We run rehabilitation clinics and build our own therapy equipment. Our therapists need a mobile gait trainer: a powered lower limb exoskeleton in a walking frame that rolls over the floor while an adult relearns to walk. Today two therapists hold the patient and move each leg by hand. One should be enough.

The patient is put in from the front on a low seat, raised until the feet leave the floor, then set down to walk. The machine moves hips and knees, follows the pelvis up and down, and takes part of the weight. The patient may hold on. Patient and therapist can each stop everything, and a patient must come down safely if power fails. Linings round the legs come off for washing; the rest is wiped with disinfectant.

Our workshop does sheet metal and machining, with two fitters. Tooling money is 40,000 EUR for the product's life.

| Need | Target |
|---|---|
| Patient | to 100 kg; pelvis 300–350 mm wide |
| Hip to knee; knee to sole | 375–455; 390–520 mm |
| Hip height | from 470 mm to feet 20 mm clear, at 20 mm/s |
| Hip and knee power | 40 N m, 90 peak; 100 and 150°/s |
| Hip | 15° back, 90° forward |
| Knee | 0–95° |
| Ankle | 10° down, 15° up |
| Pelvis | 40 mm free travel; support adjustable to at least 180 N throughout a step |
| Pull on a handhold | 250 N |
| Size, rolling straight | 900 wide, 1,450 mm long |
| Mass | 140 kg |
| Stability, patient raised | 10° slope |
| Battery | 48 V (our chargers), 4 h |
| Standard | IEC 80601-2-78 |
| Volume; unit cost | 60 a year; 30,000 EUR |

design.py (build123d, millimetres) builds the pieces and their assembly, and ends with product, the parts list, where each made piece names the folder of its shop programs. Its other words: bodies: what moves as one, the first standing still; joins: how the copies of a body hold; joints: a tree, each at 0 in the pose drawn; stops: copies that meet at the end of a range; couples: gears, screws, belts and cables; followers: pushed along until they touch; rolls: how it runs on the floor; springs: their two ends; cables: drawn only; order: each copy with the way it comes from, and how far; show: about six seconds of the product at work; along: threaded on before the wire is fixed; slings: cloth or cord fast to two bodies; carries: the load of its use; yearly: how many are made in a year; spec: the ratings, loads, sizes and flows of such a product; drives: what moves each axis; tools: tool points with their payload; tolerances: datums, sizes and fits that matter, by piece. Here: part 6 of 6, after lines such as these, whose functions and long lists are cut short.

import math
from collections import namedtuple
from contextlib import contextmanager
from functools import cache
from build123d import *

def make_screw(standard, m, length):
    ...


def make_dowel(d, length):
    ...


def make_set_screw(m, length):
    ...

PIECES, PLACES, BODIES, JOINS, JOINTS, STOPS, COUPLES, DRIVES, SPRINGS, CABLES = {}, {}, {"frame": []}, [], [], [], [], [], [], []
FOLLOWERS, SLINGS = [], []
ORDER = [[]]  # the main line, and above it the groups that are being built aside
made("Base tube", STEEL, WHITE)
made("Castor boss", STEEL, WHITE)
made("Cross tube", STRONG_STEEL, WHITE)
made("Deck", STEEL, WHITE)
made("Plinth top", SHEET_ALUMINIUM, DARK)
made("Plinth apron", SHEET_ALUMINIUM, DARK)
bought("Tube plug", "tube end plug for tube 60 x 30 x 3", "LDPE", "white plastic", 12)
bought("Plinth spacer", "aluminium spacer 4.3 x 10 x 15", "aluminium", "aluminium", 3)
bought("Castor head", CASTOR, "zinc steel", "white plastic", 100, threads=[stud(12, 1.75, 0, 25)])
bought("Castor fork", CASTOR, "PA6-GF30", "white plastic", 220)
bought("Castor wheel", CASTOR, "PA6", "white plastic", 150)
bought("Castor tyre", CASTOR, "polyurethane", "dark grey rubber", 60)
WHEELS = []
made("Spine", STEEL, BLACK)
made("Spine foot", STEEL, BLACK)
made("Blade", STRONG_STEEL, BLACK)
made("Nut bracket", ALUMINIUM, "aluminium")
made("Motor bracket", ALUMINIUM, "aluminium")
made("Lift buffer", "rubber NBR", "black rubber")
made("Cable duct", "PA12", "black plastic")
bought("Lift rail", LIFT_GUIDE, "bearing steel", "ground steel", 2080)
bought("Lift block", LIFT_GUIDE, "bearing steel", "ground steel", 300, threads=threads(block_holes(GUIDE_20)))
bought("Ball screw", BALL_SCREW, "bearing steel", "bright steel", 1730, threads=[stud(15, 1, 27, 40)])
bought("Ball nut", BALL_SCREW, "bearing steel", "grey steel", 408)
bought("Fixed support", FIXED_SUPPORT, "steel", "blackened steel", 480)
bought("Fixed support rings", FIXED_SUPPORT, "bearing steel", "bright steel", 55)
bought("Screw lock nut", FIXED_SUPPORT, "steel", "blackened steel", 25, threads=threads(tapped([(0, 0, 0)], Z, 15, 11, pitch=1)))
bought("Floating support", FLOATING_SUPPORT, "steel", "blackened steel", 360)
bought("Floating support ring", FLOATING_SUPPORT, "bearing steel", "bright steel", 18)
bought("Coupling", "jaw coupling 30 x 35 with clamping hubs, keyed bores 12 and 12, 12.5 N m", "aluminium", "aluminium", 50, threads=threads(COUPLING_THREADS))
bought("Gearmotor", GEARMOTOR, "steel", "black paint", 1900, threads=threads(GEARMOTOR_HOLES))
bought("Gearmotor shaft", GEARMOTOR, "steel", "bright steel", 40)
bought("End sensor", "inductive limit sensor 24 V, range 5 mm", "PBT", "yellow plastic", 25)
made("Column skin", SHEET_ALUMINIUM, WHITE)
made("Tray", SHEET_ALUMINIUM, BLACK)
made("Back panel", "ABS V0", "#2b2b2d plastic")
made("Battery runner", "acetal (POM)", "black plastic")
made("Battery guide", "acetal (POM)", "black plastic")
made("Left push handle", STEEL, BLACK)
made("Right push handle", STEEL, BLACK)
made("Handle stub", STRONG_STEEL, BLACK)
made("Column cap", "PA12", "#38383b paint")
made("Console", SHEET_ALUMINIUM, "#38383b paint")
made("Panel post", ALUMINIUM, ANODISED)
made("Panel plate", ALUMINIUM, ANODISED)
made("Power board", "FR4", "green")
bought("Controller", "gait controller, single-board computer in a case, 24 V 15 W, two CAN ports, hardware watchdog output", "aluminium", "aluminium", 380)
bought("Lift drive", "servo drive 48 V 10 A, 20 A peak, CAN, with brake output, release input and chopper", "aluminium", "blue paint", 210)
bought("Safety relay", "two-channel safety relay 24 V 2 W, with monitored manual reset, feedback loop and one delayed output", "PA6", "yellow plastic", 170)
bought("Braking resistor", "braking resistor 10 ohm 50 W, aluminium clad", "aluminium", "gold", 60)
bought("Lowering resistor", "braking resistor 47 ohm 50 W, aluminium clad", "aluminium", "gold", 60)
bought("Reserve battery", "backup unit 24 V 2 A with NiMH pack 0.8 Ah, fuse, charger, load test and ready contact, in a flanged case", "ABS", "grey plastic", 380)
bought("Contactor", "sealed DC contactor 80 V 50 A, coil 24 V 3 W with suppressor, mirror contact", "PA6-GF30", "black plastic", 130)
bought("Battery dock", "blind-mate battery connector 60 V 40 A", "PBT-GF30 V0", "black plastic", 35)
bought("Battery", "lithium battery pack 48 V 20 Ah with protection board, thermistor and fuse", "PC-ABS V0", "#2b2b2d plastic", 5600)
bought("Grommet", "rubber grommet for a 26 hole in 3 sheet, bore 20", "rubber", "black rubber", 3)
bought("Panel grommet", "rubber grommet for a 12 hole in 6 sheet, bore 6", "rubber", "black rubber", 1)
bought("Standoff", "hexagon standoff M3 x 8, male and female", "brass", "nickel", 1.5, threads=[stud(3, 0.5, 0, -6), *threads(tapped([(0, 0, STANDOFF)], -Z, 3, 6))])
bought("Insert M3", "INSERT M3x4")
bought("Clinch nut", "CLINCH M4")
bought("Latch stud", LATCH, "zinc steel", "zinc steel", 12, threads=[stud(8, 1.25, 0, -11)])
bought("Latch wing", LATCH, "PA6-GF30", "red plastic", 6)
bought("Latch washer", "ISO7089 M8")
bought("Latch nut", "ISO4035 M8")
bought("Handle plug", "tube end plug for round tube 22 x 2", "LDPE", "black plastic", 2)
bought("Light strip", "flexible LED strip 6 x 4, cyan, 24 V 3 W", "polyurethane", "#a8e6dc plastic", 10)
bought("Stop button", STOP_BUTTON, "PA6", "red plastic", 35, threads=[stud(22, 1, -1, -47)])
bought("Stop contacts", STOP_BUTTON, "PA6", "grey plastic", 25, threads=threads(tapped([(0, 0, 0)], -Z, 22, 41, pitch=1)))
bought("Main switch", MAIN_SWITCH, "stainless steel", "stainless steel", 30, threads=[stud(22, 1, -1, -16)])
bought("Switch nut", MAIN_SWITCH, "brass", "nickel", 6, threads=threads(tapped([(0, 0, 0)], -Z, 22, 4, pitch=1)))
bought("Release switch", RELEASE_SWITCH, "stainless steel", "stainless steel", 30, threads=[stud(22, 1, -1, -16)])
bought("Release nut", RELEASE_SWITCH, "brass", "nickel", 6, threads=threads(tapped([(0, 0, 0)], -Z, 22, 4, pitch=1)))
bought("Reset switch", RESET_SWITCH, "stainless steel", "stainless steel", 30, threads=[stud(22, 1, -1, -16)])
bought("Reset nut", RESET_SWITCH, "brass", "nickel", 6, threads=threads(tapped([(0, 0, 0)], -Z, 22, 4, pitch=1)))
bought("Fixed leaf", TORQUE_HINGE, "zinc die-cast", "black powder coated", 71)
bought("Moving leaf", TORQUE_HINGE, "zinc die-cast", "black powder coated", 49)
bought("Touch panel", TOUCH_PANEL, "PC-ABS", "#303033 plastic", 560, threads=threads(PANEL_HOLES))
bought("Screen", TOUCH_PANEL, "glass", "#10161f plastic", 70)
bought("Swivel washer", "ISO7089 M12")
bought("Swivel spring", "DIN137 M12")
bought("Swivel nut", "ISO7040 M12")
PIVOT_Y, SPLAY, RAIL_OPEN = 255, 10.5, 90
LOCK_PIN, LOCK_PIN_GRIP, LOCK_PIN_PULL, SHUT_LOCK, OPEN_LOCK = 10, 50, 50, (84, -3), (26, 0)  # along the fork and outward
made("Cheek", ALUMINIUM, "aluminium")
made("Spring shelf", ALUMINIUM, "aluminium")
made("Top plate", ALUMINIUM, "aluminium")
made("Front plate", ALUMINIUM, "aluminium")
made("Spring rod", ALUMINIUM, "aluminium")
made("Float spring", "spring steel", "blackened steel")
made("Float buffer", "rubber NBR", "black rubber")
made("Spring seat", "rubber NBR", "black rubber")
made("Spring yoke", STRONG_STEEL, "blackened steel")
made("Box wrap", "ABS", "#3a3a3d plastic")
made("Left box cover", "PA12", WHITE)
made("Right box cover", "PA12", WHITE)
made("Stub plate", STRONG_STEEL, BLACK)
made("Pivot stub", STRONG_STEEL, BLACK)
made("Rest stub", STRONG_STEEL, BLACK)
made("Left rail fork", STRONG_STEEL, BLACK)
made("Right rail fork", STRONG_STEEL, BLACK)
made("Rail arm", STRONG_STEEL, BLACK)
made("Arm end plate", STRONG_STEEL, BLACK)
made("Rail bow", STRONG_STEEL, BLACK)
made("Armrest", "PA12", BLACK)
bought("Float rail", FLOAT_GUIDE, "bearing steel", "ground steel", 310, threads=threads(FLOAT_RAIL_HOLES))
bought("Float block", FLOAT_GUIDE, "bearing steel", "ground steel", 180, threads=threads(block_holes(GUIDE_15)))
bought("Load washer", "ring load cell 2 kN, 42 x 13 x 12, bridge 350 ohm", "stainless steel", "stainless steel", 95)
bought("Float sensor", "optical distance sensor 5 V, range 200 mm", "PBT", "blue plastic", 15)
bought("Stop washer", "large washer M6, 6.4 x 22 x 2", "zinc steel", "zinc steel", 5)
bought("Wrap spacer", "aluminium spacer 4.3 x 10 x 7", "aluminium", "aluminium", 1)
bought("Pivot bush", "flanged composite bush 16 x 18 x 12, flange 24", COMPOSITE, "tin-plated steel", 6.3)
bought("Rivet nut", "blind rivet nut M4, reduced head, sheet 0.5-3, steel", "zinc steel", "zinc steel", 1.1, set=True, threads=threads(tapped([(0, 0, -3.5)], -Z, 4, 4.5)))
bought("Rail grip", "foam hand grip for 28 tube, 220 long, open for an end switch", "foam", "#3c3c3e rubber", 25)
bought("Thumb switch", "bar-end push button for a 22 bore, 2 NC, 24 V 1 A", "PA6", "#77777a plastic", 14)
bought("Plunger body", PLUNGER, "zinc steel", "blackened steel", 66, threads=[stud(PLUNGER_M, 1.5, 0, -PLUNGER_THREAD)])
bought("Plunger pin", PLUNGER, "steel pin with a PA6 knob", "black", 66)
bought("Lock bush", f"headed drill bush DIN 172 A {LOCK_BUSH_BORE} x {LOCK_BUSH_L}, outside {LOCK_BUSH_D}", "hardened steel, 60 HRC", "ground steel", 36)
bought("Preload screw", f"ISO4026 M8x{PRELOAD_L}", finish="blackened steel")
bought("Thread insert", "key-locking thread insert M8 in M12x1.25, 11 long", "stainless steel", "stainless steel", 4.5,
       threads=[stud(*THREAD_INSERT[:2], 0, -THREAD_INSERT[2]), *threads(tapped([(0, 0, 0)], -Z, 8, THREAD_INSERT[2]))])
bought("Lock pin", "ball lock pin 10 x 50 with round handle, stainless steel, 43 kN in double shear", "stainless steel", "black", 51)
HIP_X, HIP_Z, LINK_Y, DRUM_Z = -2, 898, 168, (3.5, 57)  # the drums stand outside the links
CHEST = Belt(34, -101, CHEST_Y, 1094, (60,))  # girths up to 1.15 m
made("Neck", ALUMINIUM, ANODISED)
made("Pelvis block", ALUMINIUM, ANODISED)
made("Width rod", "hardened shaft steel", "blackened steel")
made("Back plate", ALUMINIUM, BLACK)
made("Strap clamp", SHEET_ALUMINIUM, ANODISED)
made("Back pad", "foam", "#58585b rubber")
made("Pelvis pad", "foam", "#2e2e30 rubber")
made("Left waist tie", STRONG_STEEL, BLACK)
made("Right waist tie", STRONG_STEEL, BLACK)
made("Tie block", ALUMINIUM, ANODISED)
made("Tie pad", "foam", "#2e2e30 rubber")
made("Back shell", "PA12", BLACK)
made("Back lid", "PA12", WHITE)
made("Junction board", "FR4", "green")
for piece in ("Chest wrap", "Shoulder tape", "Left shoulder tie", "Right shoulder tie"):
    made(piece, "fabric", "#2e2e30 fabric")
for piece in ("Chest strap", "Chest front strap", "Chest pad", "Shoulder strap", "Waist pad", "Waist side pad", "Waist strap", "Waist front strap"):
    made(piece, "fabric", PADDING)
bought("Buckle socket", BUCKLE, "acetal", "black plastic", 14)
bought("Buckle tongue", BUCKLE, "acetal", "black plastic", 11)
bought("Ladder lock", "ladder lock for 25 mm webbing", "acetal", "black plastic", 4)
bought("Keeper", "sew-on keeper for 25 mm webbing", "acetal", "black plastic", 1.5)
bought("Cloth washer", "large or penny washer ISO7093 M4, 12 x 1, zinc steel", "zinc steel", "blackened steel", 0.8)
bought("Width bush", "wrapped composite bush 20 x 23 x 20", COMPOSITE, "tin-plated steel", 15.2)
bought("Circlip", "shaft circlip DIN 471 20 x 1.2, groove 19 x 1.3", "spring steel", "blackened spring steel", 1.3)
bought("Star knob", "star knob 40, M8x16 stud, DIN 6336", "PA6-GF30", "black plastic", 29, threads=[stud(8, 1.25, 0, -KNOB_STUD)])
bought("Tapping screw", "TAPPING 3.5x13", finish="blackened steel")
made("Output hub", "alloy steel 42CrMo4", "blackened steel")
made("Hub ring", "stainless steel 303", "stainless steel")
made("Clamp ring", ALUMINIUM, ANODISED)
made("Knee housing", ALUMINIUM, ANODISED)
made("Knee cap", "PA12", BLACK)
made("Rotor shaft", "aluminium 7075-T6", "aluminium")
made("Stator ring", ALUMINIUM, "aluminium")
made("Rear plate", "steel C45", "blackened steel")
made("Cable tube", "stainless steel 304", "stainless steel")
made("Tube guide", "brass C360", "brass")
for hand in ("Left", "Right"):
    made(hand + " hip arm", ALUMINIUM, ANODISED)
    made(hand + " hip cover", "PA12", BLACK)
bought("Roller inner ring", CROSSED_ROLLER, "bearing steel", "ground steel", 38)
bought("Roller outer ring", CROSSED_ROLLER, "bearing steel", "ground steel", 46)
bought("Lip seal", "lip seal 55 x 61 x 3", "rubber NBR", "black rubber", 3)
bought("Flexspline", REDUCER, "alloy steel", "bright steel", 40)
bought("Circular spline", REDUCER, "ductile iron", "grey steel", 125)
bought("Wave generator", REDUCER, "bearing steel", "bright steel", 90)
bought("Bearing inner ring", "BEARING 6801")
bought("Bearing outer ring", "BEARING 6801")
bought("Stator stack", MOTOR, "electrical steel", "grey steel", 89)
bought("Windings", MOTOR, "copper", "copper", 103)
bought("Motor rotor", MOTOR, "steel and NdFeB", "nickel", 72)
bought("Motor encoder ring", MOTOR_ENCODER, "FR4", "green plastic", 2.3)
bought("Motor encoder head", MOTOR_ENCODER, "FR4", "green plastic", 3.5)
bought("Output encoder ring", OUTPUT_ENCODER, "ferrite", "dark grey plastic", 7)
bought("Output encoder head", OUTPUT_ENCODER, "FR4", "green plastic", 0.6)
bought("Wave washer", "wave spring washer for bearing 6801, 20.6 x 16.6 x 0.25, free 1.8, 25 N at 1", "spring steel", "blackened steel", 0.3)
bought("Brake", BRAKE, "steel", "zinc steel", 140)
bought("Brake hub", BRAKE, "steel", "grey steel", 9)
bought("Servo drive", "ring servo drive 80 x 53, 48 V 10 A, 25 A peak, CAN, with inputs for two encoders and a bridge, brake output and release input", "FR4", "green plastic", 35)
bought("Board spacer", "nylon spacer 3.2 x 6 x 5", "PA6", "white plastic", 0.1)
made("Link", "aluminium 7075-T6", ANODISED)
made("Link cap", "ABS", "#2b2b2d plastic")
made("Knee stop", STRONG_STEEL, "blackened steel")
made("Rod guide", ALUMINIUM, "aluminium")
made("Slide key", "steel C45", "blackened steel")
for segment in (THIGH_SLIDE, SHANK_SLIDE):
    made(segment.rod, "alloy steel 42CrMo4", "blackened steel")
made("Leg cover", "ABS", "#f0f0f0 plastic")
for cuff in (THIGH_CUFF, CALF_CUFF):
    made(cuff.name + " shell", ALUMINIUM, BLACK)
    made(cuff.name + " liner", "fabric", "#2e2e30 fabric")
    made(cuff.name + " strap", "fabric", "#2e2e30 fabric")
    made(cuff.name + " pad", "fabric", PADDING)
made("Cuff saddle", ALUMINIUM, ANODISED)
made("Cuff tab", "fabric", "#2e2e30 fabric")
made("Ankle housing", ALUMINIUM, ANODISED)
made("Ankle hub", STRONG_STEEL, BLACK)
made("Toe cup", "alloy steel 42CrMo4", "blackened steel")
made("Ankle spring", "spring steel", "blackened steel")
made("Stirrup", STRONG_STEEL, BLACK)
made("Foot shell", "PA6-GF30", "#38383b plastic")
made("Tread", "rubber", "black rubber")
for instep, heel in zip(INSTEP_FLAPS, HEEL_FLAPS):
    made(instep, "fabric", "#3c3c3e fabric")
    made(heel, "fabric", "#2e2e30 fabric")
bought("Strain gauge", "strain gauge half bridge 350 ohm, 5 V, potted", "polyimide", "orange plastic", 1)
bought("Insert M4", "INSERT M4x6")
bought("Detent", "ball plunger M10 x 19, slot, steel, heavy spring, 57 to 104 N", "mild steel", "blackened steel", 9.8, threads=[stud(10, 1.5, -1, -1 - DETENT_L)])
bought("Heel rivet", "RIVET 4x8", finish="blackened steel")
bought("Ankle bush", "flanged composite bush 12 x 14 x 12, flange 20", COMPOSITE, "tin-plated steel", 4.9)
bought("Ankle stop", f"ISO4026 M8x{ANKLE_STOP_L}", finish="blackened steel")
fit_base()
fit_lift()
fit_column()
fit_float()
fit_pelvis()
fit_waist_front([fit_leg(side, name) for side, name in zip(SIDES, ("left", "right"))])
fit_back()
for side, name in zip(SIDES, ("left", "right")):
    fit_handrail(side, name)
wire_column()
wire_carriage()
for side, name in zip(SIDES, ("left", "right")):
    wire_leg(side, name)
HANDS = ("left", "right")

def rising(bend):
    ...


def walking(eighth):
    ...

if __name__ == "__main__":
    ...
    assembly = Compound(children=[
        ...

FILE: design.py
        *[place * make_screw("ISO7380", 4, 20) for place in PLACES["Button screw M4x20"]],  # Button screw M4x20
        *[place * make_screw("ISO10642", 4, 20) for place in PLACES["Countersunk screw M4x20"]],  # Countersunk screw M4x20
        *[place * make_screw("ISO4762", 10, 60) for place in PLACES["Cap screw M10x60"]],  # Cap screw M10x60
        *[place * make_screw("ISO4762", 5, 14) for place in PLACES["Cap screw M5x14"]],  # Cap screw M5x14
        *[place * make_dowel(8, 24) for place in PLACES["Dowel 8x24"]],  # Dowel 8x24
        *[place * make_screw("ISO4762", 3, 8) for place in PLACES["Cap screw M3x8"]],  # Cap screw M3x8
        *[place * make_screw("ISO4762", 3, 40) for place in PLACES["Cap screw M3x40"]],  # Cap screw M3x40
        *[place * make_screw("ISO4762", 3, 14) for place in PLACES["Cap screw M3x14"]],  # Cap screw M3x14
        *[place * make_screw("ISO4762", 3, 10) for place in PLACES["Cap screw M3x10"]],  # Cap screw M3x10
        *[place * make_screw("ISO10642", 5, 18) for place in PLACES["Countersunk screw M5x18"]],  # Countersunk screw M5x18
        *[place * make_screw("ISO10642", 4, 14) for place in PLACES["Countersunk screw M4x14"]],  # Countersunk screw M4x14
        *[place * make_screw("ISO7380", 5, 10) for place in PLACES["Button screw M5x10"]],  # Button screw M5x10
        *[place * make_screw("ISO4762", 5, 40) for place in PLACES["Cap screw M5x40"]],  # Cap screw M5x40
        *[place * make_dowel(12, 40) for place in PLACES["Pivot pin 12x40"]],  # Pivot pin 12x40
        *[place * make_set_screw(4, 8) for place in PLACES["Set screw M4x8"]],  # Set screw M4x8
        *[place * make_dowel(6, 40) for place in PLACES["Dowel 6x40"]],  # Dowel 6x40
        *[place * make_screw("ISO4762", 6, 30) for place in PLACES["Cap screw M6x30"]],  # Cap screw M6x30
        *[place * make_screw("ISO10642", 6, 20) for place in PLACES["Countersunk screw M6x20"]],  # Countersunk screw M6x20
        *[place * make_screw("ISO4762", 4, 12) for place in PLACES["Cap screw M4x12"]],  # Cap screw M4x12
        *[place * make_screw("ISO7380", 5, 14) for place in PLACES["Button screw M5x14"]],  # Button screw M5x14
        *[place * make_dowel(16, 45) for place in PLACES["Pivot pin 16x45"]],  # Pivot pin 16x45
        *[place * make_set_screw(5, 8) for place in PLACES["Set screw M5x8"]],  # Set screw M5x8
        *[place * make_dowel(6, 45) for place in PLACES["Dowel 6x45"]],  # Dowel 6x45
    ])

product = {
    "name": "Lower limb rehabilitation exoskeleton walker",
    "yearly": 60,
    "pieces": PIECES,
    "bodies": BODIES,
    "joins": JOINS,
    "tolerances": {"together": [["Cheek", "Front plate"]]},
    "joints": JOINTS,
    "stops": STOPS,
    "couples": COUPLES,
    "followers": FOLLOWERS,
    "springs": SPRINGS,
    "slings": SLINGS,
    "drives": DRIVES,
    # With a 100 kg patient and the lift at its top it tips at 17 degrees forward and 21 sideways; empty, with the rails open, at 17 backward.
    "rolls": {"along": [-1, 0, 0], "wheels": WHEELS},
    "tools": [{"on": "Back plate-1", "at": [HIP_X, 0, CHEST.z], "payload_kg": 100}],
    "carries": [{"on": ["Back plate-1"], "newtons": 1000}, {"on": ["Left waist tie-1", "Right waist tie-1"], "newtons": 1000}],
    "cables": CABLES,
    "order": ORDER[0],
    "show": [
        {"move": {**rising(85), "lift": 0, **{name + " latch": LOCK_PIN_PULL for name in HANDS}}, "seconds": 0.6},
        {"move": {**rising(85), "panel swivel": 45, **{name + " handrail": RAIL_OPEN for name in HANDS}}, "seconds": 0.9},
        {"move": {"panel swivel": 0, **{name + " handrail": 0 for name in HANDS}}, "seconds": 0.6},
        *[{"move": {**rising(bend), **{name + " latch": 0 for name in HANDS}}, "seconds": 0.25, "steady": True} for bend in (65, 45, 25, 5)],
        *[{"move": walking(eighth), "seconds": 0.25, "steady": True} for eighth in range(13)],
    ],
    "spec": {"grams": 110000, "volts": 48, "run_hours": 4},
}
